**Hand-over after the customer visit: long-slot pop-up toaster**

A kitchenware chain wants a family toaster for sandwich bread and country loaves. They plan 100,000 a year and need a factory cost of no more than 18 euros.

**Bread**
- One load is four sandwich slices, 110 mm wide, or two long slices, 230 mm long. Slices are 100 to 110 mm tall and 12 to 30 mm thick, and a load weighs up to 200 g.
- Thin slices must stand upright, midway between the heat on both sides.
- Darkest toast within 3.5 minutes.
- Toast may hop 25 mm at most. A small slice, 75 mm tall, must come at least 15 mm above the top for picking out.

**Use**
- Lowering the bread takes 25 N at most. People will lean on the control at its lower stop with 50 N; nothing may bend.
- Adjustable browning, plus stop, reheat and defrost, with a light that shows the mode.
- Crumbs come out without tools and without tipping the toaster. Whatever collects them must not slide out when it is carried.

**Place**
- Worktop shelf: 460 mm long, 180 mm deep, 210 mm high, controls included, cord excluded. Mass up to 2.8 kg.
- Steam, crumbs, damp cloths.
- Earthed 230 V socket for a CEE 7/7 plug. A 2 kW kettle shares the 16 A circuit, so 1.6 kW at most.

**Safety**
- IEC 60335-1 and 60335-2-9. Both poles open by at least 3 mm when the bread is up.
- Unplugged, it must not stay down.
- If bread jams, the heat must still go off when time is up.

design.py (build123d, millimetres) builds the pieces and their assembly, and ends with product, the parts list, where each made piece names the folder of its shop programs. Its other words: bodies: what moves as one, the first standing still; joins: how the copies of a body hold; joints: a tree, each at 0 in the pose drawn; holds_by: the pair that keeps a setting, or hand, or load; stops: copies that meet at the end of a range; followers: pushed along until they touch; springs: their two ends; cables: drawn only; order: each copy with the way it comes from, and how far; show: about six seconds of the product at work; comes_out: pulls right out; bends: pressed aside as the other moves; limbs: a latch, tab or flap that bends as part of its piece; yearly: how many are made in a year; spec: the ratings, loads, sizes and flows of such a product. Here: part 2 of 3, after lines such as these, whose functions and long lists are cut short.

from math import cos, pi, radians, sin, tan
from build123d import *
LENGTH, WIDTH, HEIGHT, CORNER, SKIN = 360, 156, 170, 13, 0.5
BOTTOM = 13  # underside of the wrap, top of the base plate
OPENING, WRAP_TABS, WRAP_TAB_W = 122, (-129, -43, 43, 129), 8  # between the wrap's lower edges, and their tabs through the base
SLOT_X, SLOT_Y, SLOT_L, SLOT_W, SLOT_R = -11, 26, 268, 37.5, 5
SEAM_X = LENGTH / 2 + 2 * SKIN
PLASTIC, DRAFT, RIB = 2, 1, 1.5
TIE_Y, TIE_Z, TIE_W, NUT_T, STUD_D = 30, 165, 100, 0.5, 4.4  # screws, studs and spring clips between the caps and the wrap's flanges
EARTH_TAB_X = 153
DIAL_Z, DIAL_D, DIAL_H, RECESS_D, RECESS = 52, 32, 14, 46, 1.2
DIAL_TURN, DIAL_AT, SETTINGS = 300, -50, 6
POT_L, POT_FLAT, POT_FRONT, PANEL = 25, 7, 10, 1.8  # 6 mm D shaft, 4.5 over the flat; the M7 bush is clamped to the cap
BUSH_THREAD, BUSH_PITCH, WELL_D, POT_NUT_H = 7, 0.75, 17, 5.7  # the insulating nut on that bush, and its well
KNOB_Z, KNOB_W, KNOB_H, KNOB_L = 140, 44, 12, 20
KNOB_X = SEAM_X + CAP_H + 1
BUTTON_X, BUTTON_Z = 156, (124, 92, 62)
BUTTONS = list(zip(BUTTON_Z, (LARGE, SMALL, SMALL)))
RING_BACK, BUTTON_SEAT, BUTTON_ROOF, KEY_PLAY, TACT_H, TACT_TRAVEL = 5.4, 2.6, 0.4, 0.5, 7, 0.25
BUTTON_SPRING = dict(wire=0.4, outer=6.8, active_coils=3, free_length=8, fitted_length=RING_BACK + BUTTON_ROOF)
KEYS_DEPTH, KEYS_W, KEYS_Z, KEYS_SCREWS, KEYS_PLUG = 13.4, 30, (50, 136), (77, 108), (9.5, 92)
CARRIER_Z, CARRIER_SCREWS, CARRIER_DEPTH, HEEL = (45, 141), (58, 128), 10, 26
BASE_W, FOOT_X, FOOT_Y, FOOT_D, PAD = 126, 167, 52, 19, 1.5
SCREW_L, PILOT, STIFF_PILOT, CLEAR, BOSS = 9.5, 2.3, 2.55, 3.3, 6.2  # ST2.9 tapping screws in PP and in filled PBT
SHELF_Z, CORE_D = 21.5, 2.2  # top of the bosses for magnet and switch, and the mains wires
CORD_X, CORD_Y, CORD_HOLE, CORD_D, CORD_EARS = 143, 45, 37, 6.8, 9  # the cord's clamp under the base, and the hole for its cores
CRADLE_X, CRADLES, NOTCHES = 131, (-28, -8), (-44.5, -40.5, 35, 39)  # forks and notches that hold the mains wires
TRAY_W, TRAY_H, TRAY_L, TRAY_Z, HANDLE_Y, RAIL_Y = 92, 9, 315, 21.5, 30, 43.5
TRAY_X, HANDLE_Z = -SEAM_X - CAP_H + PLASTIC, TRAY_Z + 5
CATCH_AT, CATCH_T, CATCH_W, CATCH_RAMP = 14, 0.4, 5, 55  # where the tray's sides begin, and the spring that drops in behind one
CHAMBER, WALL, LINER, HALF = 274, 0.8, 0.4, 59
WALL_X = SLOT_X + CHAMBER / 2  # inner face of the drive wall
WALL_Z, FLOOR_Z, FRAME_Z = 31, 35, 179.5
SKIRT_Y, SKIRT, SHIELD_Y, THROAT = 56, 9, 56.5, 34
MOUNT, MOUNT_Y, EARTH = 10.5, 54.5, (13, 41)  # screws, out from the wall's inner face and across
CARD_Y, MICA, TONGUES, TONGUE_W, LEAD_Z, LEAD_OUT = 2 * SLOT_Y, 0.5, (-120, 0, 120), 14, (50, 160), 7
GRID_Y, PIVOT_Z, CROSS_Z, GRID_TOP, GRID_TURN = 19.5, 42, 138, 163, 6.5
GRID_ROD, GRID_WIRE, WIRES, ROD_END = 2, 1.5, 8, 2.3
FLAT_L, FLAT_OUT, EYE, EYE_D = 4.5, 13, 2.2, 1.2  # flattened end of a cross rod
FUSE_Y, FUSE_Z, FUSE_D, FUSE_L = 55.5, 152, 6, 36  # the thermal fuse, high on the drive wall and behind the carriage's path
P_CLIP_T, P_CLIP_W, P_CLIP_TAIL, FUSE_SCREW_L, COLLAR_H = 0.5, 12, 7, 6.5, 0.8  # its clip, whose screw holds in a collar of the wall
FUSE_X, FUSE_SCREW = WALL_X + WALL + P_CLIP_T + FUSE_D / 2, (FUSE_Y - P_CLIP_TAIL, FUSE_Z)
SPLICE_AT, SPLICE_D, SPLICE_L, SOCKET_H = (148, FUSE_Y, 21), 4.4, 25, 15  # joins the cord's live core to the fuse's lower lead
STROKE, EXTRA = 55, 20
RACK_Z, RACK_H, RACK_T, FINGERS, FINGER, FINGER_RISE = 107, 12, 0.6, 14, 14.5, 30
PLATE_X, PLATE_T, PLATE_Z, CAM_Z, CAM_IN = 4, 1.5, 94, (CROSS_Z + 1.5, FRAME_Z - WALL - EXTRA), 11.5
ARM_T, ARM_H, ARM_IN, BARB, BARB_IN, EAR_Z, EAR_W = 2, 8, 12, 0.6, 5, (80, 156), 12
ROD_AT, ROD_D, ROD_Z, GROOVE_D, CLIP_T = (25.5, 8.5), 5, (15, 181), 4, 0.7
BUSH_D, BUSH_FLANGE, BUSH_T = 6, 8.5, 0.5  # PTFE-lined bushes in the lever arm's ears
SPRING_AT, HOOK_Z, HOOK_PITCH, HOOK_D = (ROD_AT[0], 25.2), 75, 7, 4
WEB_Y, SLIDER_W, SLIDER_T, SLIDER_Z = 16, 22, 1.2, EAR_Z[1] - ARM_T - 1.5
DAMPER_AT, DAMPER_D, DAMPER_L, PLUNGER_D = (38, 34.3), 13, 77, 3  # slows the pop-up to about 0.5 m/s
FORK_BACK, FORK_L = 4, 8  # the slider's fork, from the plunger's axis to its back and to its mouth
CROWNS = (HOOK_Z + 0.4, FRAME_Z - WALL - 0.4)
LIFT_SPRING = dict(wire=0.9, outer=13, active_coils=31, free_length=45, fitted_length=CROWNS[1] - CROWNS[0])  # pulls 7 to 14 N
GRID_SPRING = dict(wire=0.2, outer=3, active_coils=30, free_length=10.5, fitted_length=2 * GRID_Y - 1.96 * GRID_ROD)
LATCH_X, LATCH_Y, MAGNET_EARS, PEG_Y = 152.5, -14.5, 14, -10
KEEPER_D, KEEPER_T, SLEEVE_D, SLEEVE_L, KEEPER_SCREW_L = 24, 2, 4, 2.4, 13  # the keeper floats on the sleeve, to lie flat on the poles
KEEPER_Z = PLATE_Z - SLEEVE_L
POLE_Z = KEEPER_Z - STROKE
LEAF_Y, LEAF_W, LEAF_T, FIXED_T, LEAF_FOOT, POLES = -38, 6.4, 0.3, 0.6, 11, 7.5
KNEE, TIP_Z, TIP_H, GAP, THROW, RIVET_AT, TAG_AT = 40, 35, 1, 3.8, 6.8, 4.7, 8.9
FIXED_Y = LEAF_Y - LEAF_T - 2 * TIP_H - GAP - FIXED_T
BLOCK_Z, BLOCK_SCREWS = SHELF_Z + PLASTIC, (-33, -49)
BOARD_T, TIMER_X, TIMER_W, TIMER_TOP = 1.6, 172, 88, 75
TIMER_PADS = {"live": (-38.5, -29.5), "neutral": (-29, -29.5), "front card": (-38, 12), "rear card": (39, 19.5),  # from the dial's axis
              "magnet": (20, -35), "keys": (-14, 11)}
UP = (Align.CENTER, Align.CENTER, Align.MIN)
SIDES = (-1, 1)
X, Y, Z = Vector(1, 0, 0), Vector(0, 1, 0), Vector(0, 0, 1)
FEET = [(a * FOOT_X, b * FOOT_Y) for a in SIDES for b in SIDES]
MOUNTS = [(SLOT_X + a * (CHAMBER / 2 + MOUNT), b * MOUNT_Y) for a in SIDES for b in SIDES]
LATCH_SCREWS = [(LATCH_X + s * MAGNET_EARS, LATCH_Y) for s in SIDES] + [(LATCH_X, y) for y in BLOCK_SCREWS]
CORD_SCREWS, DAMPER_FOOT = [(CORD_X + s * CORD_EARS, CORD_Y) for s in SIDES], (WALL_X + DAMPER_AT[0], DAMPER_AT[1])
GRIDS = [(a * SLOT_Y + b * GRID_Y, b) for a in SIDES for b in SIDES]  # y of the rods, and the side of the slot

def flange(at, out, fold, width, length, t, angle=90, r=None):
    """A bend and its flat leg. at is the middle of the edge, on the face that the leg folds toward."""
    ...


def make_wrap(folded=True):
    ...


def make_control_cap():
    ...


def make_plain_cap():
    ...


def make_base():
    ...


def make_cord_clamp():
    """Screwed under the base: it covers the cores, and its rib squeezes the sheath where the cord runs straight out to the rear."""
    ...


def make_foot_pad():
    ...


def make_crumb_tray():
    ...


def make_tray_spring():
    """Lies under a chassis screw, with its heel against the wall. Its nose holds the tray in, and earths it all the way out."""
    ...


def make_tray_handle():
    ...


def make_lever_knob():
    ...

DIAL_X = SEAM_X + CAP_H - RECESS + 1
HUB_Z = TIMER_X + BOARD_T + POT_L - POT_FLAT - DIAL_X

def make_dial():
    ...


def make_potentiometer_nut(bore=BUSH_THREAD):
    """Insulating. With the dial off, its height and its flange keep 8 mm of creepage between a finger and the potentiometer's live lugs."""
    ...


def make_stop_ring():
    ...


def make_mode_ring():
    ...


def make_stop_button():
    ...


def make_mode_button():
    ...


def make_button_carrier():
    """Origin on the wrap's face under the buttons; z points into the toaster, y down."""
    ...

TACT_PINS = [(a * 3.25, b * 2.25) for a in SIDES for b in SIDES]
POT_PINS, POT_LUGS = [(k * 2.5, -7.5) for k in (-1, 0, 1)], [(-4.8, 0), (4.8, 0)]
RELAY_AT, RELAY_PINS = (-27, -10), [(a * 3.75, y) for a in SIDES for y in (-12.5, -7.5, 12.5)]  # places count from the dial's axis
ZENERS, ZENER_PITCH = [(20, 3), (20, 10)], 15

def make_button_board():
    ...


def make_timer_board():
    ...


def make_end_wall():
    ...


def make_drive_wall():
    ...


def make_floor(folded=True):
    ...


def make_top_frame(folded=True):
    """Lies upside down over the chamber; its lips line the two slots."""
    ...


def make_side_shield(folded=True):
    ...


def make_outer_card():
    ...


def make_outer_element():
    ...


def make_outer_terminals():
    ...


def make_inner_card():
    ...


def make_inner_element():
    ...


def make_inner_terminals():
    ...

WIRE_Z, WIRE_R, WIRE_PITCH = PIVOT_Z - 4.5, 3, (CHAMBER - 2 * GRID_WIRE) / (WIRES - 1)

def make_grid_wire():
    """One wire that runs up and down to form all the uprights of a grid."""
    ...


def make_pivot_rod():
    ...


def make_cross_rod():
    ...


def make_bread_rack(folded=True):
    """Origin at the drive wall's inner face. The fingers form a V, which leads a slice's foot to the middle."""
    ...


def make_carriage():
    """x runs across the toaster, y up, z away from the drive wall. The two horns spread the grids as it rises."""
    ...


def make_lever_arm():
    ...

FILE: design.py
def make_spring_slider():
    """Takes the lift spring and the damper, and stops under the drive wall's flange; the lever arm rests on it and can be raised further.
    It runs on the rod in high-temperature grease."""
    bend, x, window = 2 * SLIDER_T, ROD_AT[0], EAR_W + 3
    low, high, foot = EAR_Z[0] + ARM_T + EXTRA + 1.5 + bend, SLIDER_Z - bend, HOOK_Z + SLIDER_T
    x0, x1, wing = x - SLIDER_W / 2, x + SLIDER_W / 2, DAMPER_AT[0] + FORK_L
    with BuildPart() as slider:
        with BuildSketch(Plane.XZ.offset(-WEB_Y)):
            Polygon((x0, foot), (x1, foot), (x1, high - 20), (wing, high - 10), (wing, high), (x - window / 2, high), (x - window / 2, FRAME_Z - WALL), (x0, FRAME_Z - WALL), align=None)
            with Locations((x, EAR_Z[0])):  # the lower ear is cut from this window
                Rectangle(window, low - EAR_Z[0], align=(Align.CENTER, Align.MIN), mode=Mode.SUBTRACT)
        extrude(amount=-SLIDER_T)
        for z, out in ((low, -Z), (high, Z)):
            add(flange((x, WEB_Y, z), out, -Y, EAR_W, WEB_Y - SLIDER_T - 1.5 * ARM_T - 0.3, SLIDER_T))
        add(flange((x, WEB_Y + SLIDER_T, foot), -Z, Y, HOOK_PITCH, SPRING_AT[1] + 3.5 - WEB_Y - bend, SLIDER_T))
        add(flange((wing - (FORK_BACK + FORK_L) / 2, WEB_Y + SLIDER_T, high), Z, Y, FORK_BACK + FORK_L, DAMPER_AT[1] + 4 - WEB_Y - bend, SLIDER_T))
        with Locations((*ROD_AT, EAR_Z[0])):
            Cylinder(ROD_D / 2 + 0.15, EAR_Z[1] - EAR_Z[0], align=UP, mode=Mode.SUBTRACT)
        with Locations(*[(x + s * HOOK_PITCH / 2, SPRING_AT[1], HOOK_Z) for s in SIDES]):
            Cylinder(HOOK_D / 2, 4, mode=Mode.SUBTRACT)  # the spring's hook hangs on the neck between these notches
        with Locations((*DAMPER_AT, SLIDER_Z)):  # the plunger's neck slides into this fork, and its tube keeps it there
            Cylinder(PLUNGER_D / 2 + 0.1, 4, mode=Mode.SUBTRACT)
            Box(FORK_L, PLUNGER_D + 0.2, 4, align=(Align.MIN, Align.CENTER, Align.CENTER), mode=Mode.SUBTRACT)
    return slider.part


ROD_L, GROOVE_Z = ROD_Z[1] - ROD_Z[0], FRAME_Z - WALL - 0.6 - CLIP_T - ROD_Z[0]


def make_guide_rod():
    with BuildPart() as rod:
        Cylinder(ROD_D / 2, ROD_L, align=UP)
        chamfer(rod.edges().filter_by(GeomType.CIRCLE), 0.4)
        with BuildSketch(Plane.XY.offset(GROOVE_Z)):  # groove for a DIN 6799 clip
            Circle(ROD_D)
            Circle(GROOVE_D / 2, mode=Mode.SUBTRACT)
        extrude(amount=CLIP_T + 0.05, mode=Mode.SUBTRACT)
    return rod.part


def coil(spring):
    with BuildPart() as tube:
        Cylinder(spring["outer"] / 2, spring["fitted_length"], align=UP)
        Cylinder(spring["outer"] / 2 - spring["wire"], spring["fitted_length"], align=UP, mode=Mode.SUBTRACT)
    return tube.part


def make_button_spring():
    return coil(BUTTON_SPRING)


def make_lift_spring():
    return coil(LIFT_SPRING)


def make_grid_spring():
    return coil(GRID_SPRING)


# ---------------------------------------------------------------- latch and switch
def make_keeper():
    with BuildPart() as keeper:
        with BuildSketch():
            Circle(KEEPER_D / 2)
            Circle(SLEEVE_D / 2 + 0.15, mode=Mode.SUBTRACT)
        extrude(amount=KEEPER_T)
    return keeper.part


KNEE_H = BLOCK_Z + KNEE - (PLATE_Z + PLATE_T - STROKE)  # where the leaves bear on the lowered wedge
WEDGE_H, RAMP = KNEE_H + 3, 25


def make_switch_wedge():
    """An open cup on the carriage's shelf; its sloping side bends both leaves shut, and they help to push it back up."""
    with BuildPart() as wedge:
        for wall, mode in ((0, Mode.ADD), (PLASTIC, Mode.SUBTRACT)):
            for z in (wall, WEDGE_H):
                face = LEAF_Y - THROW - LATCH_Y + (KNEE_H - z) * tan(radians(RAMP)) + wall
                back, half = 11 + z / 70 - wall, POLES + 3.8 + z / 70 - wall
                with BuildSketch(Plane.XY.offset(z)):
                    with Locations((0, (face + back) / 2)):
                        Rectangle(2 * half, back - face)
            loft(mode=mode)
        Cone(3.1, 2.9, 12, align=UP)  # boss for the keeper's screw
        Cone(STIFF_PILOT / 2, STIFF_PILOT / 2 - 0.1, 10.2, align=UP, mode=Mode.SUBTRACT)
        with Locations((0, PEG_Y, -1.2)):
            Cone(1.4, 1.45, 1.2, align=UP)  # peg against turning
    return wedge.part


def leaf(t, height):
    """An L of strip: the foot lies on z = 0 toward +y, the contact faces -y."""
    r = 3 * t
    with BuildPart() as strip:
        with Locations((0, r, 0)):
            Box(LEAF_W, LEAF_FOOT - r, t, align=(Align.CENTER, Align.MIN, Align.MIN))
        add(flange((0, r, t), -Y, Z, LEAF_W, height - r - t, t, r=r))
        with Locations((0, RIVET_AT), (0, TAG_AT)):
            Cylinder(1.05, 2, mode=Mode.SUBTRACT)  # rivet, and the wire's solder eye
        with Locations(Plane((0, 0, TIP_Z + t - FIXED_T), z_dir=Y)):
            Cylinder(1.05, 2, mode=Mode.SUBTRACT)
    return strip.part


def make_moving_leaf():
    with BuildPart() as strip:
        add(leaf(LEAF_T, KNEE))
        add(flange((0, -LEAF_T, KNEE), Z, -Y, LEAF_W, 3.5, LEAF_T, 35, 3 * LEAF_T))  # lead-in for the wedge
    return strip.part


def make_fixed_leaf():
    return leaf(FIXED_T, TIP_Z + 3.5)


LAND = FIXED_T - LEAF_T  # under the thinner leaves, so that one rivet fits all
RIVETS, EYES = ([(s * POLES, y) for s in SIDES for y in (LEAF_Y + at, FIXED_Y - at)] for at in (RIVET_AT, TAG_AT))


def make_switch_block():
    y0, y1 = FIXED_Y - TAG_AT - 2.5, LEAF_Y + TAG_AT + 2.5
    with BuildPart() as block:
        with BuildSketch():
            with Locations((0, (y0 + y1) / 2)):
                RectangleRounded(2 * POLES + LEAF_W + 3.2, y1 - y0, 1)
        extrude(amount=-PLASTIC)
        with BuildSketch():  # barriers between the poles, which also keep the leaves straight
            with Locations(*[(a * POLES + b * (LEAF_W / 2 + 0.75), (y0 + y1) / 2) for a in SIDES for b in SIDES]):
                Rectangle(1.3, y1 - y0 - 2)
        extrude(amount=3, taper=DRAFT)
        with Locations(*[(s * POLES, LEAF_Y + RIVET_AT, 0) for s in SIDES]):
            Box(LEAF_W + 0.4, 5.4, LAND, align=UP)
        with Locations(*RIVETS, *EYES):
            Cylinder(1.05, 6, mode=Mode.SUBTRACT)
        with Locations(*[(0, y) for y in BLOCK_SCREWS]):
            Cylinder(CLEAR / 2, 6, mode=Mode.SUBTRACT)
    return block.part


# ---------------------------------------------------------------- bought parts
def turned(*profile):
    with BuildPart() as part:
        with BuildSketch(Plane.XZ):
            Polygon(*profile, align=None)
        revolve()
    return part.part


def make_screw(length=SCREW_L):
    with BuildPart() as screw:
        add(turned((0, -length), (0.3, -length), (1.45, 2.3 - length), (1.45, 0), (2.75, 0), (2.75, 1.4), (1.8, 2.4), (0, 2.4)))
        with Locations((0, 0, 2.4)):
            Box(2.8, 0.7, 2.6, mode=Mode.SUBTRACT)
            Box(0.7, 2.8, 2.6, mode=Mode.SUBTRACT)
    return screw.part


def make_keeper_sleeve():
    return turned((1.55, 0), (SLEEVE_D / 2, 0), (SLEEVE_D / 2, SLEEVE_L), (1.55, SLEEVE_L))


def make_dial_ring():
    with BuildPart() as ring:
        add(turned((4.5, 0), (4.9, 0), (4.9, 3), (4.5, 3)))
        Box(1, 6, 6, align=(Align.CENTER, Align.MIN, Align.CENTER), mode=Mode.SUBTRACT)
    return ring.part


def edge_clip(hole, clear, cone):
    """Pushed over the edge of a sheet whose outer face is z = 0; its inner leaf bites on what passes through."""
    with BuildPart() as clip:
        with BuildSketch(Plane.YZ):
            with Locations((0, -SKIN / 2)):
                Rectangle(10, SKIN + 2 * NUT_T)
            with Locations((NUT_T, -SKIN / 2)):
                Rectangle(10, SKIN, mode=Mode.SUBTRACT)
        extrude(amount=4, both=True)
        add(turned((0, -SKIN - NUT_T - cone), (hole / 2 + 1, -SKIN - NUT_T - cone), (hole / 2 + 1.6, -SKIN - NUT_T), (0, -SKIN - NUT_T)))
        Cylinder(hole / 2, 8, mode=Mode.SUBTRACT)
        Cylinder(clear / 2, NUT_T, align=UP, mode=Mode.SUBTRACT)
    return clip.part


def make_spring_nut():
    return edge_clip(PILOT, CLEAR, 1.8)


def make_stud_clip():
    return edge_clip(STUD_D - 0.05, STUD_D + 0.8, 0.8)


def make_arm_bush():
    bore, wall, rim = ROD_D / 2 + 0.05, BUSH_D / 2, BUSH_FLANGE / 2
    return turned((bore, -BUSH_T), (rim, -BUSH_T), (rim, 0), (wall, 0), (wall, ARM_T), (rim, ARM_T), (rim, ARM_T + BUSH_T), (bore, ARM_T + BUSH_T))


def make_damper_tube():
    r, bore = DAMPER_D / 2, DAMPER_D / 2 - 1
    return turned((PILOT / 2, 0), (r, 0), (r, DAMPER_L), (PLUNGER_D / 2 + 0.2, DAMPER_L), (PLUNGER_D / 2 + 0.2, DAMPER_L - 2), (bore, DAMPER_L - 2),
                  (bore, 10), (0, 10), (0, 8.5), (PILOT / 2, 8.5))


def make_damper_plunger():
    """Its neck ends at z = 0."""
    r, piston, foot, neck = PLUNGER_D / 2, DAMPER_D / 2 - 1.05, BOTTOM + 12 + STROKE - SLIDER_Z, -SLIDER_T - 0.05
    return turned((0, foot), (piston, foot), (piston, foot + 5), (r, foot + 5), (r, neck - 1.5), (3, neck - 1.5), (3, neck), (r, neck), (r, 0), (3, 0), (3, 1.5), (0, 1.5))


def make_thermal_fuse():
    r, half = FUSE_D / 2, FUSE_L / 2
    return turned((0, -half), (1.3, -half), (r, 5 - half), (r, half - 5), (1.3, half), (0, half))


def make_fuse_clip():
    r = FUSE_D / 2 + P_CLIP_T
    with BuildPart() as clip:
        with BuildSketch(Plane.XZ):
            Circle(r)
            with Locations((0, r)):
                Rectangle(P_CLIP_TAIL + 2.9, 2 * P_CLIP_T, align=(Align.MIN, Align.MAX))
            Circle(FUSE_D / 2 - 0.02, mode=Mode.SUBTRACT)
        extrude(amount=P_CLIP_W / 2, both=True)
        with Locations((P_CLIP_TAIL, 0)):
            Cylinder(CLEAR / 2, 3 * r, mode=Mode.SUBTRACT)
    return clip.part

def make_splice():
    with BuildPart() as splice:
        Cylinder(SPLICE_D / 2, SPLICE_L, align=UP)
    return splice.part


def make_earth_screw():
    return turned((0, -12), (1.55, -12), (2, -11.5), (2, 0), (4, 0), (4, 1.4), (2.45, 3.1), (0, 3.1))


def make_earth_nut():
    with BuildPart() as nut:
        with BuildSketch():
            RegularPolygon(3.5, 6, major_radius=False, rotation=30)
            Circle(2, mode=Mode.SUBTRACT)
        extrude(amount=3.2)
    return nut.part


def make_lock_washer():
    return turned((2.1, 0), (3.8, 0), (3.8, 0.9), (2.1, 0.9))


def make_earth_terminal():
    with BuildPart() as terminal:
        with BuildSketch():
            Circle(4)
            Rectangle(8, 2.8, align=(Align.MIN, Align.CENTER))
            Circle(2.15, mode=Mode.SUBTRACT)
        extrude(amount=0.75)
        with Locations(Plane((6.5, 0, 2.15), z_dir=X)):
            Cylinder(2.15, 10.5, align=UP)
    return terminal.part


def make_rod_clip():
    with BuildPart() as clip:
        with BuildSketch():
            Circle(4.5)
            Circle(GROOVE_D / 2, mode=Mode.SUBTRACT)
            Rectangle(5, 3.35, align=(Align.MAX, Align.CENTER), mode=Mode.SUBTRACT)
        extrude(amount=CLIP_T)
    return clip.part


def make_leaf_rivet():
    grip = PLASTIC + FIXED_T
    return turned((0, -grip - 1.2), (1.1, -grip - 0.9), (1.75, -grip), (1, -grip), (1, 0), (1.75, 0), (1.1, 0.9), (0, 1.2))


def contact(t):
    """A silver contact rivet, headed over behind a leaf of thickness t."""
    return turned((0, -t - 0.6), (1.5, -t - 0.6), (1.5, -t), (1, -t), (1, 0), (2, 0), (2, TIP_H - 0.25), (0.6, TIP_H), (0, TIP_H))


def make_moving_contact():
    return contact(LEAF_T)


def make_fixed_contact():
    return contact(FIXED_T)


def make_magnet_core():
    with BuildPart() as core:
        with Locations((0, 0, -2.5)):
            Box(20, 12, POLE_Z - SHELF_Z + 2.5, align=UP)
        with Locations((0, 0, 1.5)):
            Box(12, 12, POLE_Z, align=UP, mode=Mode.SUBTRACT)
    return core.part


def make_magnet_coil():
    with BuildPart() as bobbin:
        with BuildSketch():
            SlotCenterToCenter(2 * MAGNET_EARS, 7)
            Rectangle(23, 15)
            with Locations((-MAGNET_EARS, 0), (MAGNET_EARS, 0)):
                Circle(CLEAR / 2, mode=Mode.SUBTRACT)
        extrude(amount=PLASTIC)
        with BuildSketch(Plane.YZ):
            RectangleRounded(19, 13, 4)
        extrude(amount=5.5, both=True)
        add(make_magnet_core(), mode=Mode.SUBTRACT)
    return bobbin.part


def make_potentiometer():
    with BuildPart() as body:
        with Locations((0, -0.3)):
            Box(9.5, 10.6, POT_FRONT, align=UP)
        with Locations((0, -6.5, 4.2)):
            Box(8.5, 3, 1.6, align=UP)
        with Locations(*[(x, y, -3.5) for x, y in POT_PINS]):
            Box(0.8, 0.4, 8.5, align=UP)
        with Locations(*[(x, y, -3.5) for x, y in POT_LUGS]):
            Box(0.6, 1.4, 13.5, align=UP)
        Cylinder(BUSH_THREAD / 2, 15, align=UP)
        with Locations((0, 0, 8)):
            Cylinder(3.06, 8, align=UP, mode=Mode.SUBTRACT)
    return body.part


def make_potentiometer_shaft():
    with BuildPart() as shaft:
        add(turned((0, 8.2), (3, 8.2), (3, POT_L - 0.5), (2.5, POT_L), (0, POT_L)))
        with Locations((0, 1.5, POT_L - POT_FLAT)):
            Box(6, 3, POT_FLAT, align=(Align.CENTER, Align.MIN, Align.MIN), mode=Mode.SUBTRACT)
    return shaft.part


def make_tact_switch():
    with BuildPart() as body:
        Box(6, 6, 3.5, align=UP)
        with Locations(*[(x, y, -3.5) for x, y in TACT_PINS]):
            Box(0.6, 0.7, 4.8, align=UP)
        with Locations((0, 0, 2.7 - TACT_TRAVEL)):
            Cylinder(1.8, 2, align=UP, mode=Mode.SUBTRACT)
    return body.part


def make_tact_plunger():
    return turned((0, 2.7), (1.75, 2.7), (1.75, TACT_H), (0, TACT_H))


def make_relay():
    """Opens both poles at time-out, even if the carriage is jammed."""
    with BuildPart() as relay:
        Box(12.7, 29, 15.7, align=UP)
        with Locations(*[(x, y, -3.5) for x, y in RELAY_PINS]):
            Box(1, 0.5, 4.5, align=UP)
    return relay.part


def make_zener():
    """Its leads are kinked, to hold the hot body 3 mm off the board."""
    axis, wire = 4.9, 0.8
    with BuildPart() as zener:
        with Locations(Plane((0, 0, axis), z_dir=X)):
            Cylinder(1.85, 9)
        with Locations((0, 0, axis)):
            Box(ZENER_PITCH + wire, wire, wire)
        with Locations(*[(s * ZENER_PITCH / 2, 0, -3.5) for s in SIDES]):
            Box(wire, wire, axis + wire / 2 + 3.5, align=UP)
        with Locations(*[(s * ZENER_PITCH / 2, 0, 0) for s in SIDES]):
            Box(wire, 2, wire, align=UP)
    return zener.part


def make_led():
    with BuildPart() as led:
        Cylinder(1.5, 5.15, align=UP)
        fillet(led.edges().sort_by(Axis.Z)[-1], 1.4)
        Cylinder(1.9, 1, align=UP)
        with Locations((0, -1.27, -4), (0, 1.27, -4)):
            Box(0.5, 0.5, 4, align=UP)
    return led.part


def make_plug():
    with BuildPart() as plug:  # CEE 7/7
        add(turned((0, 0), (18.4, 0), (18.4, 17.5), (19.75, 17.5), (19.75, 21.5), (9, 38), (6, 38), (4.5, 62), (0, 62)))
        with Locations((0, -20.2), (0, 20.2)):
            Box(9, 10, 17.5, align=UP, mode=Mode.SUBTRACT)
    return plug.part


def make_plug_contacts():
    with BuildPart() as contacts:
        with Locations((-9.5, 0, -19), (9.5, 0, -19)):
            Cylinder(2.4, 19, align=UP)
        fillet(contacts.edges().group_by(Axis.Z)[0], 1.7)
        with Locations((0, -15.6, 1), (0, 15.6, 1)):
            Box(5, 0.8, 16.5, align=UP)
    return contacts.part


BREAD_T, BREAD_Z = 14, RACK_Z + 2.44


def make_sandwich_slice():
    with BuildPart() as bread:
        with BuildSketch(Plane.XZ) as face:
            Rectangle(110, 98, align=(Align.CENTER, Align.MIN))
            fillet(face.vertices(), 16)
        extrude(amount=BREAD_T / 2, both=True)
        fillet(bread.edges().filter_by(Plane.XZ), 3)
    return bread.part


def make_long_slice():
    with BuildPart() as bread:
        with BuildSketch(Plane.XZ):
            with Locations((0, 55)):
                Ellipse(116, 62)
            Rectangle(250, 130, align=(Align.CENTER, Align.MIN), mode=Mode.INTERSECT)
        extrude(amount=BREAD_T / 2, both=True)
        fillet(bread.edges().filter_by(Plane.XZ), 3)
    return bread.part


# ---------------------------------------------------------------- assembly
def facing(x, y, z, way):
    """A place whose z points along way; its y points up unless way is upright."""
    return Plane((x, y, z), x_dir=X if way.Z else Z.cross(way), z_dir=way).location


FRONT, CARD_END = -WIDTH / 2, CHAMBER / 2 + LEAD_OUT
ROD_X, SPRING_X, EYE_X, EARTH_X = WALL_X + ROD_AT[0], WALL_X + SPRING_AT[0], WALL_X + FLAT_OUT - EYE, WALL_X + EARTH[0]
POLE_X = [LATCH_X + s * POLES for s in SIDES]
PLUG_AT, TAG_Z, TAG_TURN = (20, 135, 19.75), WALL_Z + WALL + 3.2, 30

if __name__ == "__main__":
    screw, wire, pivot, cross, shield, rack = make_screw(), make_grid_wire(), make_pivot_rod(), make_cross_rod(), make_side_shield(), make_bread_rack()
    pot, keys = facing(TIMER_X + BOARD_T, 0, DIAL_Z, X), FRONT + KEYS_DEPTH
    assembly = Compound(children=[
        Location() * make_base(),  # Base-1
        Location() * make_wrap(),  # Wrap-1
        facing(SEAM_X, 0, 0, X) * make_control_cap(),  # Control cap-1
        facing(-SEAM_X, 0, 0, -X) * make_plain_cap(),  # Plain cap-1
        *[Pos(x, y) * make_foot_pad() for x, y in FEET],  # Foot pad
        Pos(TRAY_X, 0, TRAY_Z) * make_crumb_tray(),  # Crumb tray-1
        facing(TRAY_X - PLASTIC, 0, HANDLE_Z, -X) * make_tray_handle(),  # Tray handle-1
        Pos(*MOUNTS[1], WALL_Z + WALL) * make_tray_spring(),  # Tray spring-1
        facing(KNOB_X, 0, KNOB_Z, X) * make_lever_knob(),  # Lever knob-1
        facing(DIAL_X, 0, DIAL_Z, X) * Rot(Z=-DIAL_AT) * make_dial(),  # Dial-1
        facing(DIAL_X + HUB_Z + 0.5, 0, DIAL_Z, X) * Rot(Z=-DIAL_AT) * make_dial_ring(),  # Dial ring-1
        facing(BUTTON_X, FRONT, BUTTON_Z[0], -Y) * make_stop_ring(),  # Stop ring-1
        *[facing(BUTTON_X, FRONT, z, -Y) * make_mode_ring() for z in BUTTON_Z[1:]],  # Mode ring
        facing(BUTTON_X, FRONT, BUTTON_Z[0], -Y) * make_stop_button(),  # Stop button-1
        *[facing(BUTTON_X, FRONT, z, -Y) * make_mode_button() for z in BUTTON_Z[1:]],  # Mode button
        *[facing(BUTTON_X, FRONT + RING_BACK, z, -Y) * make_button_spring() for z in BUTTON_Z],  # Button spring
        Pos(BUTTON_X, FRONT) * Rot(X=-90) * make_button_carrier(),  # Button carrier-1
        facing(BUTTON_X, keys + BOARD_T, 0, -Y) * make_button_board(),  # Button board-1
        *[facing(BUTTON_X, keys, z, -Y) * make_tact_switch() for z in BUTTON_Z],  # Tact switch
        *[facing(BUTTON_X, keys, z, -Y) * make_tact_plunger() for z in BUTTON_Z],  # Tact plunger
        *[facing(BUTTON_X - size[3], keys, z, -Y) * make_led() for z, size in BUTTONS],  # LED
        facing(TIMER_X, 0, DIAL_Z, X) * make_timer_board(),  # Timer board-1
        pot * make_potentiometer(),  # Potentiometer-1
        pot * Rot(Z=-DIAL_AT) * make_potentiometer_shaft(),  # Potentiometer shaft-1
        pot * Pos(Z=POT_FRONT + PANEL) * make_potentiometer_nut(),  # Potentiometer nut-1
        pot * Pos(*RELAY_AT) * make_relay(),  # Relay-1
        *[pot * Pos(*at) * make_zener() for at in ZENERS],  # Zener
        facing(WALL_X, 0, 0, X) * make_drive_wall(),  # Drive wall-1
        facing(WALL_X - CHAMBER, 0, 0, -X) * make_end_wall(),  # End wall-1
        Pos(SLOT_X, 0, FLOOR_Z) * make_floor(),  # Floor-1
        facing(SLOT_X, 0, FRAME_Z, -Z) * make_top_frame(),  # Top frame-1
        *[facing(SLOT_X, s * SHIELD_Y, 0, s * Y) * shield for s in SIDES],  # Side shield
        *[facing(SLOT_X, s * CARD_Y, 0, s * Y) * make_outer_card() for s in SIDES],  # Outer card
        *[facing(SLOT_X, s * CARD_Y, 0, s * Y) * make_outer_element() for s in SIDES],  # Outer element
        *[facing(SLOT_X, s * CARD_Y, 0, s * Y) * make_outer_terminals() for s in SIDES],  # Outer terminals
        facing(SLOT_X, 0, 0, -Y) * make_inner_card(),  # Inner card-1
        facing(SLOT_X, 0, 0, -Y) * make_inner_element(),  # Inner element-1
        facing(SLOT_X, 0, 0, -Y) * make_inner_terminals(),  # Inner terminals-1
        Pos(FUSE_X, FUSE_Y, FUSE_Z) * make_thermal_fuse(),  # Thermal fuse-1
        facing(FUSE_X, FUSE_Y, FUSE_Z, -X) * make_fuse_clip(),  # Fuse clip-1
        Pos(*SPLICE_AT) * make_splice(),  # Splice-1
        *[facing(WALL_X - CHAMBER - ROD_END, y, PIVOT_Z, X) * pivot for y, _ in GRIDS],  # Pivot rod
        *[facing(WALL_X - CHAMBER - ROD_END, y, CROSS_Z, X) * cross for y, _ in GRIDS],  # Cross rod
        *[Pos(WALL_X - CHAMBER + GRID_WIRE, y - side * ((GRID_ROD + GRID_WIRE) / 2 - 0.03), WIRE_Z) * wire for y, side in GRIDS],  # Grid wire
        *[facing(EYE_X, s * SLOT_Y - GRID_SPRING["fitted_length"] / 2, CROSS_Z, Y) * make_grid_spring() for s in SIDES],  # Grid spring
        *[Pos(WALL_X, s * SLOT_Y, RACK_Z) * rack for s in SIDES],  # Bread rack
        facing(WALL_X, 0, 0, X) * make_carriage(),  # Carriage-1
        Pos(WALL_X, 0) * make_lever_arm(),  # Lever arm-1
        Pos(WALL_X, 0) * make_spring_slider(),  # Spring slider-1
        Pos(ROD_X, ROD_AT[1], ROD_Z[0]) * make_guide_rod(),  # Guide rod-1
        Pos(ROD_X, ROD_AT[1], ROD_Z[0] + GROOVE_Z) * Rot(Z=-90) * make_rod_clip(),  # Rod clip-1
        Pos(SPRING_X, SPRING_AT[1], CROWNS[0]) * make_lift_spring(),  # Lift spring-1
        *[Pos(ROD_X, ROD_AT[1], z) * make_arm_bush() for z in (EAR_Z[0], EAR_Z[1] - ARM_T)],  # Arm bush
        Pos(*DAMPER_FOOT, BOTTOM) * make_damper_tube(),  # Damper tube-1
        Pos(*DAMPER_FOOT, SLIDER_Z) * make_damper_plunger(),  # Damper plunger-1
        Pos(LATCH_X, LATCH_Y, KEEPER_Z) * make_keeper(),  # Keeper-1
        Pos(LATCH_X, LATCH_Y, KEEPER_Z) * make_keeper_sleeve(),  # Keeper sleeve-1
        Pos(LATCH_X, LATCH_Y, PLATE_Z + PLATE_T) * make_switch_wedge(),  # Switch wedge-1
        Pos(LATCH_X, LATCH_Y, SHELF_Z) * make_magnet_core(),  # Magnet core-1
        Pos(LATCH_X, LATCH_Y, SHELF_Z) * make_magnet_coil(),  # Magnet coil-1
        Pos(LATCH_X, 0, BLOCK_Z) * make_switch_block(),  # Switch block-1
        *[Pos(x, LEAF_Y, BLOCK_Z + LAND) * make_moving_leaf() for x in POLE_X],  # Moving leaf
        *[Pos(x, FIXED_Y, BLOCK_Z) * Rot(Z=180) * make_fixed_leaf() for x in POLE_X],  # Fixed leaf
        *[facing(x, LEAF_Y - LEAF_T, BLOCK_Z + TIP_Z, -Y) * make_moving_contact() for x in POLE_X],  # Moving contact
        *[facing(x, FIXED_Y + FIXED_T, BLOCK_Z + TIP_Z, Y) * make_fixed_contact() for x in POLE_X],  # Fixed contact
        *[Pos(LATCH_X + x, y, BLOCK_Z + FIXED_T) * make_leaf_rivet() for x, y in RIVETS],  # Leaf rivet
        facing(EARTH_X, EARTH[1], WALL_Z, -Z) * make_earth_screw(),  # Earth screw-1
        Pos(EARTH_X, EARTH[1], TAG_Z) * Rot(Z=TAG_TURN) * make_earth_terminal(),  # Earth terminal-1
        Pos(EARTH_X, EARTH[1], TAG_Z + 0.75) * make_lock_washer(),  # Lock washer-1
        *[Pos(EARTH_X, EARTH[1], z) * Rot(Z=TAG_TURN) * make_earth_nut() for z in (WALL_Z + WALL, TAG_Z + 1.65)],  # Earth nut
        Pos(CORD_X, CORD_Y, BOTTOM - PLASTIC) * make_cord_clamp(),  # Cord clamp-1
        facing(*PLUG_AT, X) * make_plug(),  # Plug-1
        facing(*PLUG_AT, X) * make_plug_contacts(),  # Plug contacts-1
        *[facing(x, y, BOTTOM - PLASTIC, -Z) * screw for x, y in FEET],  # Case screw
        *[facing(x, y, BOTTOM - 2 * PLASTIC, -Z) * screw for x, y in CORD_SCREWS],  # Cord screw
        facing(*DAMPER_FOOT, BOTTOM - PLASTIC, -Z) * screw,  # Damper screw-1
        *[Pos(*at, WALL_Z + WALL + (CATCH_T if at == MOUNTS[1] else 0)) * screw for at in MOUNTS],  # Chassis screw
        *[Pos(*at, BLOCK_Z) * screw for at in LATCH_SCREWS],  # Latch screw
        facing(WALL_X + WALL + 2 * P_CLIP_T, *FUSE_SCREW, X) * make_screw(FUSE_SCREW_L),  # Fuse screw-1
        facing(LATCH_X, LATCH_Y, KEEPER_Z, -Z) * make_screw(KEEPER_SCREW_L),  # Keeper screw-1
        *[facing(-SEAM_X - NUT_T - PLASTIC, s * TIE_Y, TIE_Z, -X) * screw for s in SIDES],  # Cap screw
        *[facing(-SEAM_X, s * TIE_Y, TIE_Z, -X) * make_spring_nut() for s in SIDES],  # Spring nut
        *[facing(SEAM_X, s * TIE_Y, TIE_Z, X) * make_stud_clip() for s in SIDES],  # Stud clip
        *[facing(SEAM_X, FRONT + CARRIER_DEPTH, z, X) * screw for z in CARRIER_SCREWS],  # Carrier screw
        *[facing(BUTTON_X, keys + BOARD_T, z, Y) * screw for z in KEYS_SCREWS],  # Board screw
        *[facing(TRAY_X + LINER, s * HANDLE_Y, HANDLE_Z, X) * screw for s in SIDES],  # Handle screw
        *[Pos(x, -SLOT_Y, BREAD_Z) * make_sandwich_slice() for x in (-72, 54)],  # Sandwich slice
        Pos(-4, SLOT_Y, BREAD_Z) * make_long_slice(),  # Long slice-1
    ])


def made(name, material, finish, **more):
    return {name: {"folder": name.lower().replace(" ", "_"), "material": material, "finish": finish, **more}}


def bought(name, what, material, finish, grams, **more):
    return {name: {"bought": what, "material": material, "finish": finish, "grams": grams, **more}}

def copies(name, first, last=None):
    return [f"{name}-{k}" for k in (range(first, last + 1) if last else range(1, first + 1))]


def put(names, way, travel):
    return {"put": names if isinstance(names, list) else [names], "from": list(way), "travel": travel}


def lead(finish, *points, d=CORE_D):
    """A wire through (x, y, z, direction) points of the frame."""
    return {"d": d, "finish": finish, "through": [["frame", list(p[:3]), list(p[3])] for p in points]}


STEEL, STAINLESS, BLACK = "galvanised steel DX51D", "stainless steel 304", "black plastic"
OUTER_HEATER = "mica heater card 272 x 143, 380 W as outer card of a series set for 230 V"
INNER_HEATER = "mica heater card 272 x 143, wound on both faces, 640 W as middle card of a series set for 230 V"
MAGNET, POT = "toaster holding electromagnet 12 V DC 0.6 W, 45 N", "PCB potentiometer 9 mm, 10k linear, insulating plastic M7 bush and D shaft 15"
DAMPER = "one-way air damper 13 x 77, stroke 58, 4 N at 0.5 m/s on extension, free on return, to 120 C"
TACT, PLUG = "tactile switch 6 x 6 x 7, through-hole, 1.6 N", "European mains plug CEE 7/7, 10 A, 0.9 m cord 3 x 0.75 mm2"
CARDS = [("Inner", 1), ("Outer", 1), ("Outer", 2)]

KEYS = list(zip(("stop", "reheat", "defrost"), ("Stop button-1", "Mode button-1", "Mode button-2"), ("Stop ring-1", "Mode ring-1", "Mode ring-2"), BUTTON_Z))
LEFT, RIGHT, LOW = SLOT_X - CARD_END, SLOT_X + CARD_END, BOTTOM + CORE_D / 2 + 0.2
TAG_WAY = X.rotate(Axis.Z, TAG_TURN)
EARTH_END = Vector(EARTH_X, EARTH[1], TAG_Z + 2.15) + TAG_WAY * 17
CORD = [(PLUG_AT[0] + 62, *PLUG_AT[1:], X), (CORD_X, 95, CORD_D / 2, -Y), *[(CORD_X, y, BOTTOM - PLASTIC - CORD_D / 2, -Y) for y in (BASE_W / 2, CORD_Y - 3)]]
CORES = [*CORD, (CORD_X, CORD_HOLE, BOTTOM - 1, Z)]
TAGS = {f"{pole} {way}": (x, y, BLOCK_Z) for pole, x in zip(("live", "neutral"), POLE_X) for way, y in (("in", FIXED_Y - TAG_AT), ("out", LEAF_Y + TAG_AT))}
FUSE_TOP, RETURN_AT = FUSE_Z + FUSE_L / 2, (143.5, 58.5)
PAD_AT = {name: (TIMER_X, x, DIAL_Z + y) for name, (x, y) in TIMER_PADS.items()}

product = {
    "name": "long-slot toaster",
    "yearly": 100000,
    "pieces": {
        **made("Wrap", "stainless steel 430", "brushed stainless steel", set=True),
        **made("Base", "PP V0", BLACK), **made("Control cap", "PP V0", BLACK), **made("Plain cap", "PP V0", BLACK),
        **made("Foot pad", "rubber EPDM", "black rubber"), **made("Cord clamp", "PBT-GF30 V0", BLACK),
        **made("Crumb tray", "stainless steel 430", "stainless steel"), **made("Tray handle", "PP", BLACK), **made("Tray spring", "stainless spring steel 301", "stainless steel", flexible=True),
        **made("Lever knob", "PP", BLACK), **made("Dial", "PP", BLACK),
        **made("Stop ring", "PC", "#1288c0 plastic"), **made("Mode ring", "PC", "clear"),  # the blue ring is translucent and spreads its lamp's light
        **made("Stop button", "PP", BLACK), **made("Mode button", "PP", BLACK), **made("Button carrier", "PBT-GF30 V0", BLACK),
        **made("Button board", "FR4", "green"), **made("Timer board", "FR4", "green"),
        **made("Drive wall", STEEL, "zinc steel"), **made("End wall", STEEL, "zinc steel"),
        **made("Floor", "stainless steel 430", "stainless steel", set=True), **made("Side shield", STEEL, "zinc steel", set=True),
        **made("Top frame", "stainless steel 430", "blackened steel", set=True),
        **made("Pivot rod", STAINLESS, "stainless steel"), **made("Cross rod", STAINLESS, "stainless steel"), **made("Grid wire", STAINLESS, "stainless steel"),
        **made("Grid spring", STAINLESS, "stainless steel"), **made("Lift spring", "spring steel", "zinc steel"),
        **made("Button spring", STAINLESS, "stainless steel"),
        **made("Bread rack", "stainless steel 430", "stainless steel", set=True),
        **made("Carriage", STEEL, "zinc steel"), **made("Lever arm", STEEL, "zinc steel"), **made("Spring slider", STEEL, "zinc steel"),
        **made("Guide rod", "cold-heading steel C10C", "nickel"), **made("Keeper", "steel DC01", "nickel"),
        **made("Switch wedge", "PBT-GF30 V0", "white plastic"), **made("Switch block", "PBT-GF30 V0", "white plastic"),
        **made("Moving leaf", "phosphor bronze", "bronze", flexible=True), **made("Fixed leaf", "phosphor bronze", "bronze", flexible=True),
        **bought("Outer card", OUTER_HEATER, "mica", "#b9a98a paint", 42), **bought("Outer element", OUTER_HEATER, "nichrome", "steel", 3),
        **bought("Outer terminals", OUTER_HEATER, "nickel", "nickel", 1),
        **bought("Inner card", INNER_HEATER, "mica", "#b9a98a paint", 46), **bought("Inner element", INNER_HEATER, "nichrome", "steel", 5),
        **bought("Inner terminals", INNER_HEATER, "nickel", "nickel", 1),
        **bought("Thermal fuse", "axial thermal fuse 192 C, 10 A 250 V, crimped to its leads, in an insulating silicone glass sleeve for 250 C", "copper, silver plated", "white plastic", 2),
        **bought("Fuse clip", "P-clip for 6 mm, unlined, 12 x 0.5, hole 3.3", "steel", "zinc steel", 1.6, flexible=True),
        **bought("Splice", "insulated butt crimp terminal for 0.5 to 1.5 mm2, 10 A, 105 C", "copper, tinned", "red plastic", 0.8),
        **bought("Damper tube", DAMPER, "pbt", "white plastic", 5), **bought("Damper plunger", DAMPER, "pbt", "white plastic", 1.5),
        **bought("Arm bush", "flanged steel bush 5 x 6, PTFE lined, dry running, second flange formed on fitting", "ptfe on steel", "dark grey plastic", 0.3, set=True),
        **bought("Magnet core", MAGNET, "steel", "steel", 18), **bought("Magnet coil", MAGNET, "copper on a PBT bobbin", "yellow plastic", 9),
        **bought("Potentiometer", POT, "pbt", "green plastic", 2.4, threads=[{"male": True, "d": BUSH_THREAD, "pitch": BUSH_PITCH, "from": [0, 0, 10.5], "to": [0, 0, 15]}]),
        **bought("Potentiometer shaft", POT, "pa6", BLACK, 0.6),
        **made("Potentiometer nut", "PBT-GF30 V0", BLACK, threads=[{"male": False, "d": BUSH_THREAD, "pitch": BUSH_PITCH, "from": [0, 0, 0], "to": [0, 0, POT_NUT_H]}]),
        **bought("Relay", "PCB power relay 12 V DC 0.4 W, two make contacts 8 A 250 V, 29 x 12.7 x 15.7", "pbt", BLACK, 12),
        **bought("Zener", "zener diode 12 V 5 W, axial, body 9 x 3.7, kinked leads", "copper, tinned", BLACK, 0.7),
        **bought("Tact switch", TACT, "pa6", BLACK, 0.25), **bought("Tact plunger", TACT, "pom", "grey plastic", 0.06),
        **bought("Moving contact", "silver contact rivet 4 x 1, shank 2 x 2, 10 A", "copper", "silver", 0.16, set=True),
        **bought("Fixed contact", "silver contact rivet 4 x 1, shank 2 x 2, 10 A", "copper", "silver", 0.16, set=True),
        **bought("Earth terminal", "ring terminal for an M4 earth screw, two 0.75 mm2 wires", "copper, tinned", "tin", 0.64),
        **bought("Lock washer", "spring lock washer M4, DIN 127 B, 4.1 x 7.6 x 0.9", "spring steel", "zinc steel", 0.2),
        **bought("Spring nut", "U-type clip nut for an ST2.9 screw, 0.5 mm panel", "spring steel", "blackened steel", 0.7, flexible=True),
        **bought("Dial ring", "split compression ring for a 9 mm knob hub", "spring steel", "blackened steel", 0.27, flexible=True),
        **bought("Keeper sleeve", "steel spacer sleeve 4 x 3.1 x 2.4", "steel", "zinc steel", 0.1),
        **bought("Stud clip", "U-type push-on clip for a 4.4 mm plastic stud, 0.5 mm panel, 80 N to pull off", "spring steel", "blackened steel", 0.7, flexible=True),
        **bought("Plug", PLUG, "pvc", BLACK, 95), **bought("Plug contacts", PLUG, "brass, nickel plated", "nickel", 7),
        **bought("Sandwich slice", "slice of sandwich bread", "bread", "#eeb04e paint", 28, prop=True),
        **bought("Long slice", "slice of a country loaf", "bread", "#c98636 paint", 55, prop=True),
        "LED": {"bought": "LED 3", "finish": "#40a0ff clear plastic"}, "Rod clip": {"bought": "DIN6799 4"}, "Leaf rivet": {"bought": "RIVET 2x2.6"},
        "Earth screw": {"bought": "ISO7045 M4x12"}, "Earth nut": {"bought": "ISO4032 M4"}, "Keeper screw": {"bought": "TAPPING 2.9x13"},
        "Fuse screw": {"bought": "TAPPING 2.9x6.5"},
        **{f"{use} screw": {"bought": "TAPPING 2.9x9.5"} for use in ("Case", "Chassis", "Latch", "Cap", "Carrier", "Board", "Handle", "Cord", "Damper")},
    },
    "bodies": {
        "frame": ["Base-1"],
        "slider": ["Spring slider-1", "Damper plunger-1"],
        "carriage": ["Carriage-1", "Lever arm-1", "Lever knob-1", "Keeper-1", "Keeper sleeve-1", "Keeper screw-1", "Switch wedge-1",
                     *copies("Arm bush", 2), *copies("Bread rack", 2), "Long slice-1", *copies("Sandwich slice", 2)],
        "dial": ["Dial-1", "Dial ring-1", "Potentiometer shaft-1"],
        "tray": ["Crumb tray-1", "Tray handle-1", *copies("Handle screw", 2)],
        **{f"grid {k}": [f"Pivot rod-{k}", f"Cross rod-{k}", f"Grid wire-{k}"] for k in (1, 2, 3, 4)},
        **{name: [button] for name, button, *_ in KEYS}, **{f"plunger {k}": [f"Tact plunger-{k}"] for k in (1, 2, 3)},
    },
    "joins": [
        # the sheets' and racks' tabs are folded over behind their slots, not peened
        *[[sheet, wall, "stake"] for sheet in ("Floor-1", "Top frame-1", *copies("Side shield", 2)) for wall in ("Drive wall-1", "End wall-1")],
        *[[rack, "Carriage-1", "stake"] for rack in copies("Bread rack", 2)], ["Wrap-1", "Base-1", "stake"],
        *[[bush, "Lever arm-1", "stake"] for bush in copies("Arm bush", 2)],
        ["Lever arm-1", "Carriage-1", "weld"],  # spot welds
        *[[f"Grid wire-{k}", f"{rod}-{k}", "weld"] for k in (1, 2, 3, 4) for rod in ("Pivot rod", "Cross rod")],  # a resistance weld at each crossing
        *[[f"{kind} contact-{k}", f"{kind} leaf-{k}", "stake"] for kind in ("Moving", "Fixed") for k in (1, 2)],
        *[[part, "Button board-1", "solder"] for part in copies("Tact switch", 3) + copies("LED", 3)],
        *[[part, "Timer board-1", "solder"] for part in ["Potentiometer-1", "Relay-1", *copies("Zener", 2)]],
        ["Lever knob-1", "Lever arm-1", "snap"],
        ["Dial ring-1", "Dial-1", "clamp"], ["Dial-1", "Potentiometer shaft-1", "press"],  # the ring's spring grips, not an oversize; the flat drives
        *[[pad, "Base-1", "press"] for pad in copies("Foot pad", 4)],
        ["Fuse clip-1", "Thermal fuse-1", "clamp"], ["Splice-1", "Base-1", "press"], ["Rod clip-1", "Guide rod-1", "snap"],
        *[[clip, "Wrap-1", "clamp"] for clip in copies("Spring nut", 2) + copies("Stud clip", 2)], *[[clip, "Control cap-1", "clamp"] for clip in copies("Stud clip", 2)],
        *[[bread, "Bread rack-1", "rests"] for bread in copies("Sandwich slice", 2)], ["Long slice-1", "Bread rack-2", "rests"],
    ],
    "joints": [
        # while it is fed, the magnet holds the lever at the end of its stroke; a hand can push 0.4 further, by the keeper's float
        {"name": "lever", "type": "slide", "on": "frame", "moves": "slider", "at": [ROD_X, ROD_AT[1], CROSS_Z], "axis": [0, 0, -1], "range": [0, STROKE]},
        {"name": "extra lift", "type": "slide", "on": "slider", "moves": "carriage", "at": [ROD_X, ROD_AT[1], CROSS_Z], "axis": [0, 0, 1], "range": [0, EXTRA], "holds_by": "hand"},
        {"name": "browning", "type": "hinge", "on": "frame", "moves": "dial", "at": [TIMER_X + 12, 0, DIAL_Z], "axis": [-1, 0, 0],
         "range": [-DIAL_TURN / 2 - DIAL_AT, DIAL_TURN / 2 - DIAL_AT], "holds_by": ["Potentiometer shaft-1", "Potentiometer-1"]},
        {"name": "tray", "type": "slide", "on": "frame", "moves": "tray", "at": [SLOT_X, 0, TRAY_Z], "axis": [-1, 0, 0], "range": [0, TRAY_L], "comes_out": True,
         "holds_by": ["Tray spring-1", "Crumb tray-1"]},
        # a grid closes to the ends of its slots in the walls; thick bread stops it sooner
        *[{"name": f"grid {k}", "type": "hinge", "on": "frame", "moves": f"grid {k}", "at": [SLOT_X, y, PIVOT_Z], "axis": [side, 0, 0], "range": [0, GRID_TURN]}
          for k, (y, side) in enumerate(GRIDS, 1)],
        *[{"name": name, "type": "slide", "on": "frame", "moves": name, "at": [BUTTON_X, FRONT, z], "axis": [0, 1, 0], "range": [0, KEY_PLAY + TACT_TRAVEL]} for name, _, _, z in KEYS],
        *[{"name": f"plunger {k}", "type": "slide", "on": "frame", "moves": f"plunger {k}", "at": [BUTTON_X, FRONT + KEYS_DEPTH, z], "axis": [0, 1, 0], "range": [0, TACT_TRAVEL]}
          for k, z in enumerate(BUTTON_Z, 1)],
    ],
    "limbs": [
        {"name": f"{kind.lower()} leaf {k}", "of": f"{kind} leaf-{k}", "box": [[-LEAF_W, -5, 2.5], [LEAF_W, 1, KNEE + 5]], "at": [x, y, BLOCK_Z + 2.5], "axis": [1, 0, 0],
         "range": [0, turn], "with": [f"{kind} contact-{k}"]} for kind, y, turn in (("Moving", LEAF_Y, 11), ("Fixed", FIXED_Y, 5)) for k, x in enumerate(POLE_X, 1)],
    "followers": [
        *[{"joint": f"grid {k}", "between": [f"Cross rod-{k}", "Carriage-1"], "toward": 1} for k in (1, 2, 3, 4)],
        *[{"joint": f"moving leaf {k}", "between": [f"moving leaf {k}", "Switch wedge-1"], "toward": -1} for k in (1, 2)],
        *[{"joint": f"fixed leaf {k}", "between": [f"Fixed contact-{k}", f"Moving contact-{k}"], "toward": -1} for k in (1, 2)],
        *[{"joint": f"plunger {k}", "between": [f"Tact plunger-{k}", button], "toward": -1} for k, (_, button, *_) in enumerate(KEYS, 1)],
    ],
    "bends": [["Tray spring-1", "Crumb tray-1"]],
    "stops": [
        {"joint": "lever", "at": 0, "between": ["Spring slider-1", "Drive wall-1"]},
        {"joint": "lever", "at": STROKE, "between": ["Keeper-1", "Magnet core-1"]},
        {"joint": "extra lift", "at": 0, "between": ["Lever arm-1", "Spring slider-1"]},
        {"joint": "extra lift", "at": EXTRA, "between": ["Carriage-1", "Drive wall-1"]},
        {"joint": "tray", "at": 0, "between": ["Tray handle-1", "Plain cap-1"]},
        *[{"joint": name, "at": 0, "between": [button, ring]} for name, button, ring, _ in KEYS],
        *[{"joint": name, "at": KEY_PLAY + TACT_TRAVEL, "between": [button, f"Tact plunger-{k}"]} for k, (name, button, *_) in enumerate(KEYS, 1)],
        *[{"joint": f"plunger {k}", "at": TACT_TRAVEL, "between": [f"Tact plunger-{k}", f"Tact switch-{k}"]} for k in (1, 2, 3)],
    ],
    "springs": [
        {"copy": "Lift spring-1", "from": ["slider", [SPRING_X, SPRING_AT[1], CROWNS[0]]], "to": ["frame", [SPRING_X, SPRING_AT[1], CROWNS[1]]]},
        *[{"copy": f"Button spring-{k}", "from": ["frame", [BUTTON_X, FRONT + RING_BACK, z]], "to": [name, [BUTTON_X, FRONT - BUTTON_ROOF, z]]} for k, (name, _, _, z) in enumerate(KEYS, 1)],
        *[{"copy": f"Grid spring-{k}", "from": [f"grid {2 * k - 1}", [EYE_X, s * SLOT_Y - GRID_SPRING["fitted_length"] / 2, CROSS_Z]],
           "to": [f"grid {2 * k}", [EYE_X, s * SLOT_Y + GRID_SPRING["fitted_length"] / 2, CROSS_Z]]} for k, s in enumerate(SIDES, 1)],
    ],
    "cables": [
        lead("black rubber", *CORD, d=CORD_D),
        lead("green and yellow plastic", *CORES, (151, 39, 24, X), (161, 50, 28, Y), (160, 53.5, 36, Z), (*EARTH_END, -TAG_WAY)),  # earth, looped so that it is the last core to pull taut
        lead("green and yellow plastic", (*EARTH_END, TAG_WAY), (157, 57, 34, -Z), (EARTH_TAB_X, OPENING / 2 - 0.75, BOTTOM + 11, -Z)),  # earth to the wrap
        # the live core ends low in the cool bay; the fuse's leads are preformed solid wire in silicone and glass braid for 250 C
        lead("brown plastic", *CORES, (145, 43, LOW + 1, Y), (SPLICE_AT[0], 51, LOW + 1, Y), (*SPLICE_AT, Z)),
        lead("brown glass braid", (*SPLICE_AT[:2], SPLICE_AT[2] + SPLICE_L, Z), (FUSE_X, FUSE_Y, FUSE_TOP - FUSE_L, Z)),
        # live and neutral lie on the base, behind its cross rib, and reach the switch from below, clear of all that moves
        lead("brown glass braid", (FUSE_X, FUSE_Y, FUSE_TOP, Z), (FUSE_X + 6, FUSE_Y + 1, FUSE_TOP + 5, X), *[(*RETURN_AT, z, -Z) for z in (FUSE_TOP - 4, 30)], (142, 52, LOW + 6, -Y),
             (WALL_X + MOUNT, NOTCHES[2], LOW + 4, -X), (CRADLE_X + 1, 26, LOW + 3, -Y), *[(CRADLE_X, y, LOW + CORE_D, -Y) for y in CRADLES[::-1]],
             (WALL_X + MOUNT, NOTCHES[0], LOW + 3, X), (*TAGS["live in"], Z)),
        lead("blue plastic", *CORES, (WALL_X + MOUNT, NOTCHES[3], LOW + 1, -X), (CRADLE_X - 1, 28, LOW, -Y), *[(CRADLE_X, y, LOW, -Y) for y in CRADLES[::-1]],
             (WALL_X + MOUNT, NOTCHES[1], LOW, X), (LATCH_X, -43, LOW, X), (*TAGS["neutral in"], Z)),
        lead("brown plastic", (*TAGS["live out"], -Z), (LATCH_X, -39, LOW + 2, X), (*PAD_AT["live"], X)),
        lead("blue plastic", (*TAGS["neutral out"], -Z), (165, -29.5, LOW + 4, X), (*PAD_AT["neutral"], X)),
        # relay to heaters: preformed solid wire in mica and glass braid for 450 C, spot welded to the terminals
        lead("white glass braid", (*PAD_AT["front card"], -X), (169, -50.5, 71, Z), (160, -53, 110, Z), (141, -53, 150, Z), (RIGHT, -CARD_Y, LEAD_Z[1], -X)),
        lead("white glass braid", (*PAD_AT["rear card"], -X), (166, 48, 69, -X), (146, CARD_Y, 54, -X), (RIGHT, CARD_Y, LEAD_Z[0], -X)),
        *[lead("nickel", (LEFT, y, z, -X), (LEFT - 9, y + 10, z, Y), (LEFT - 9, y + CARD_Y - 10, z, Y), (LEFT, y + CARD_Y, z, X), d=1.5)
          for y, z in zip((-CARD_Y, 0), LEAD_Z)],  # stiff bare wire from card to card, spot welded
        *[lead(colour, (LATCH_X + 3 * s, LATCH_Y + 9.5, SHELF_Z - 2, Y), (163, -1 - s, LOW + 1, X), (167 + 0.7 * s, 10, LOW, Y),
               (TIMER_X, PAD_AT["magnet"][1] - 2 * s, PAD_AT["magnet"][2], X), d=1.2) for colour, s in (("red plastic", 1), ("black plastic", -1))],
        *[lead("grey plastic", (TIMER_X + BOARD_T, PAD_AT["keys"][1] + k, PAD_AT["keys"][2], X), (184, -22 + k / 2, 80 + k / 2, Z), (176, -44, KEYS_PLUG[1] + k, -X),
               (BUTTON_X + KEYS_PLUG[0], FRONT + KEYS_DEPTH + BOARD_T, KEYS_PLUG[1] + k, -Y), d=1) for k in range(-5, 6, 2)],  # ribbon to the buttons
    ],
    "order": [
        put("Base-1", Z, 0),
        put(["Plug-1", "Plug contacts-1"], Z, 50), put("Cord clamp-1", -Z, 20), put(copies("Cord screw", 2), -Z, 20),
        {"group": "switch", "steps": [
            *[{"group": f"{kind} {k}", "steps": [put(f"{kind} leaf-{k}", Z, 0), put(f"{kind} contact-{k}", way, 5)]}
              for kind, way in (("Moving", -Y), ("Fixed", Y)) for k in (1, 2)],
            put("Switch block-1", Z, 0), *[put(f"@{kind} {k}", Z, 45) for kind in ("Fixed", "Moving") for k in (1, 2)], put(copies("Leaf rivet", 4), Z, 45)]},
        put("@switch", Z, 40), put(["Magnet core-1", "Magnet coil-1"], Z, 50),
        put(copies("Latch screw", 4), Z, 60),
        *[{"group": f"grid {k}", "steps": [put(f"Pivot rod-{k}", Z, 0), put(f"Grid wire-{k}", -side * Y, 10), put(f"Cross rod-{k}", side * Y, 10)]}
          for k, (_, side) in enumerate(GRIDS, 1)],
        {"group": "heaters", "steps": [
            put("Floor-1", Z, 0), *[put([f"{side} {part}-{k}" for part in ("card", "element", "terminals")], Z, 20) for side, k in CARDS], put("Top frame-1", Z, 20)]},
        {"group": "carriage", "steps": [
            put("Carriage-1", Z, 0), put("Lever arm-1", X, 30), put(copies("Arm bush", 2), Z, 6), put("Switch wedge-1", Z, 60), put("Keeper sleeve-1", -Z, 20), put("Keeper-1", -Z, 20),
            put("Keeper screw-1", -Z, 20)]},
        {"group": "chassis", "steps": [
            put("Drive wall-1", Z, 0), put("Earth screw-1", -Z, 15), put("Earth nut-1", Z, 15),
            put("@heaters", -X, 20), put(copies("Side shield", 2), -X, 300), *[put(f"@grid {k}", -X, 300) for k in (1, 2, 3, 4)],
            {"put": ["@carriage"], "path": [[0, 0, -30], [50, 0, 0]]}, put(copies("Bread rack", 2), -X, 300), put("End wall-1", -X, 20),
            put(copies("Grid spring", 2), Z, 10)]},
        put("@chassis", Z, 60), put("Tray spring-1", -X, 20), put(copies("Chassis screw", 4), Z, 20),
        put("Earth terminal-1", Z, 15), put("Lock washer-1", Z, 15), put("Earth nut-2", Z, 15),
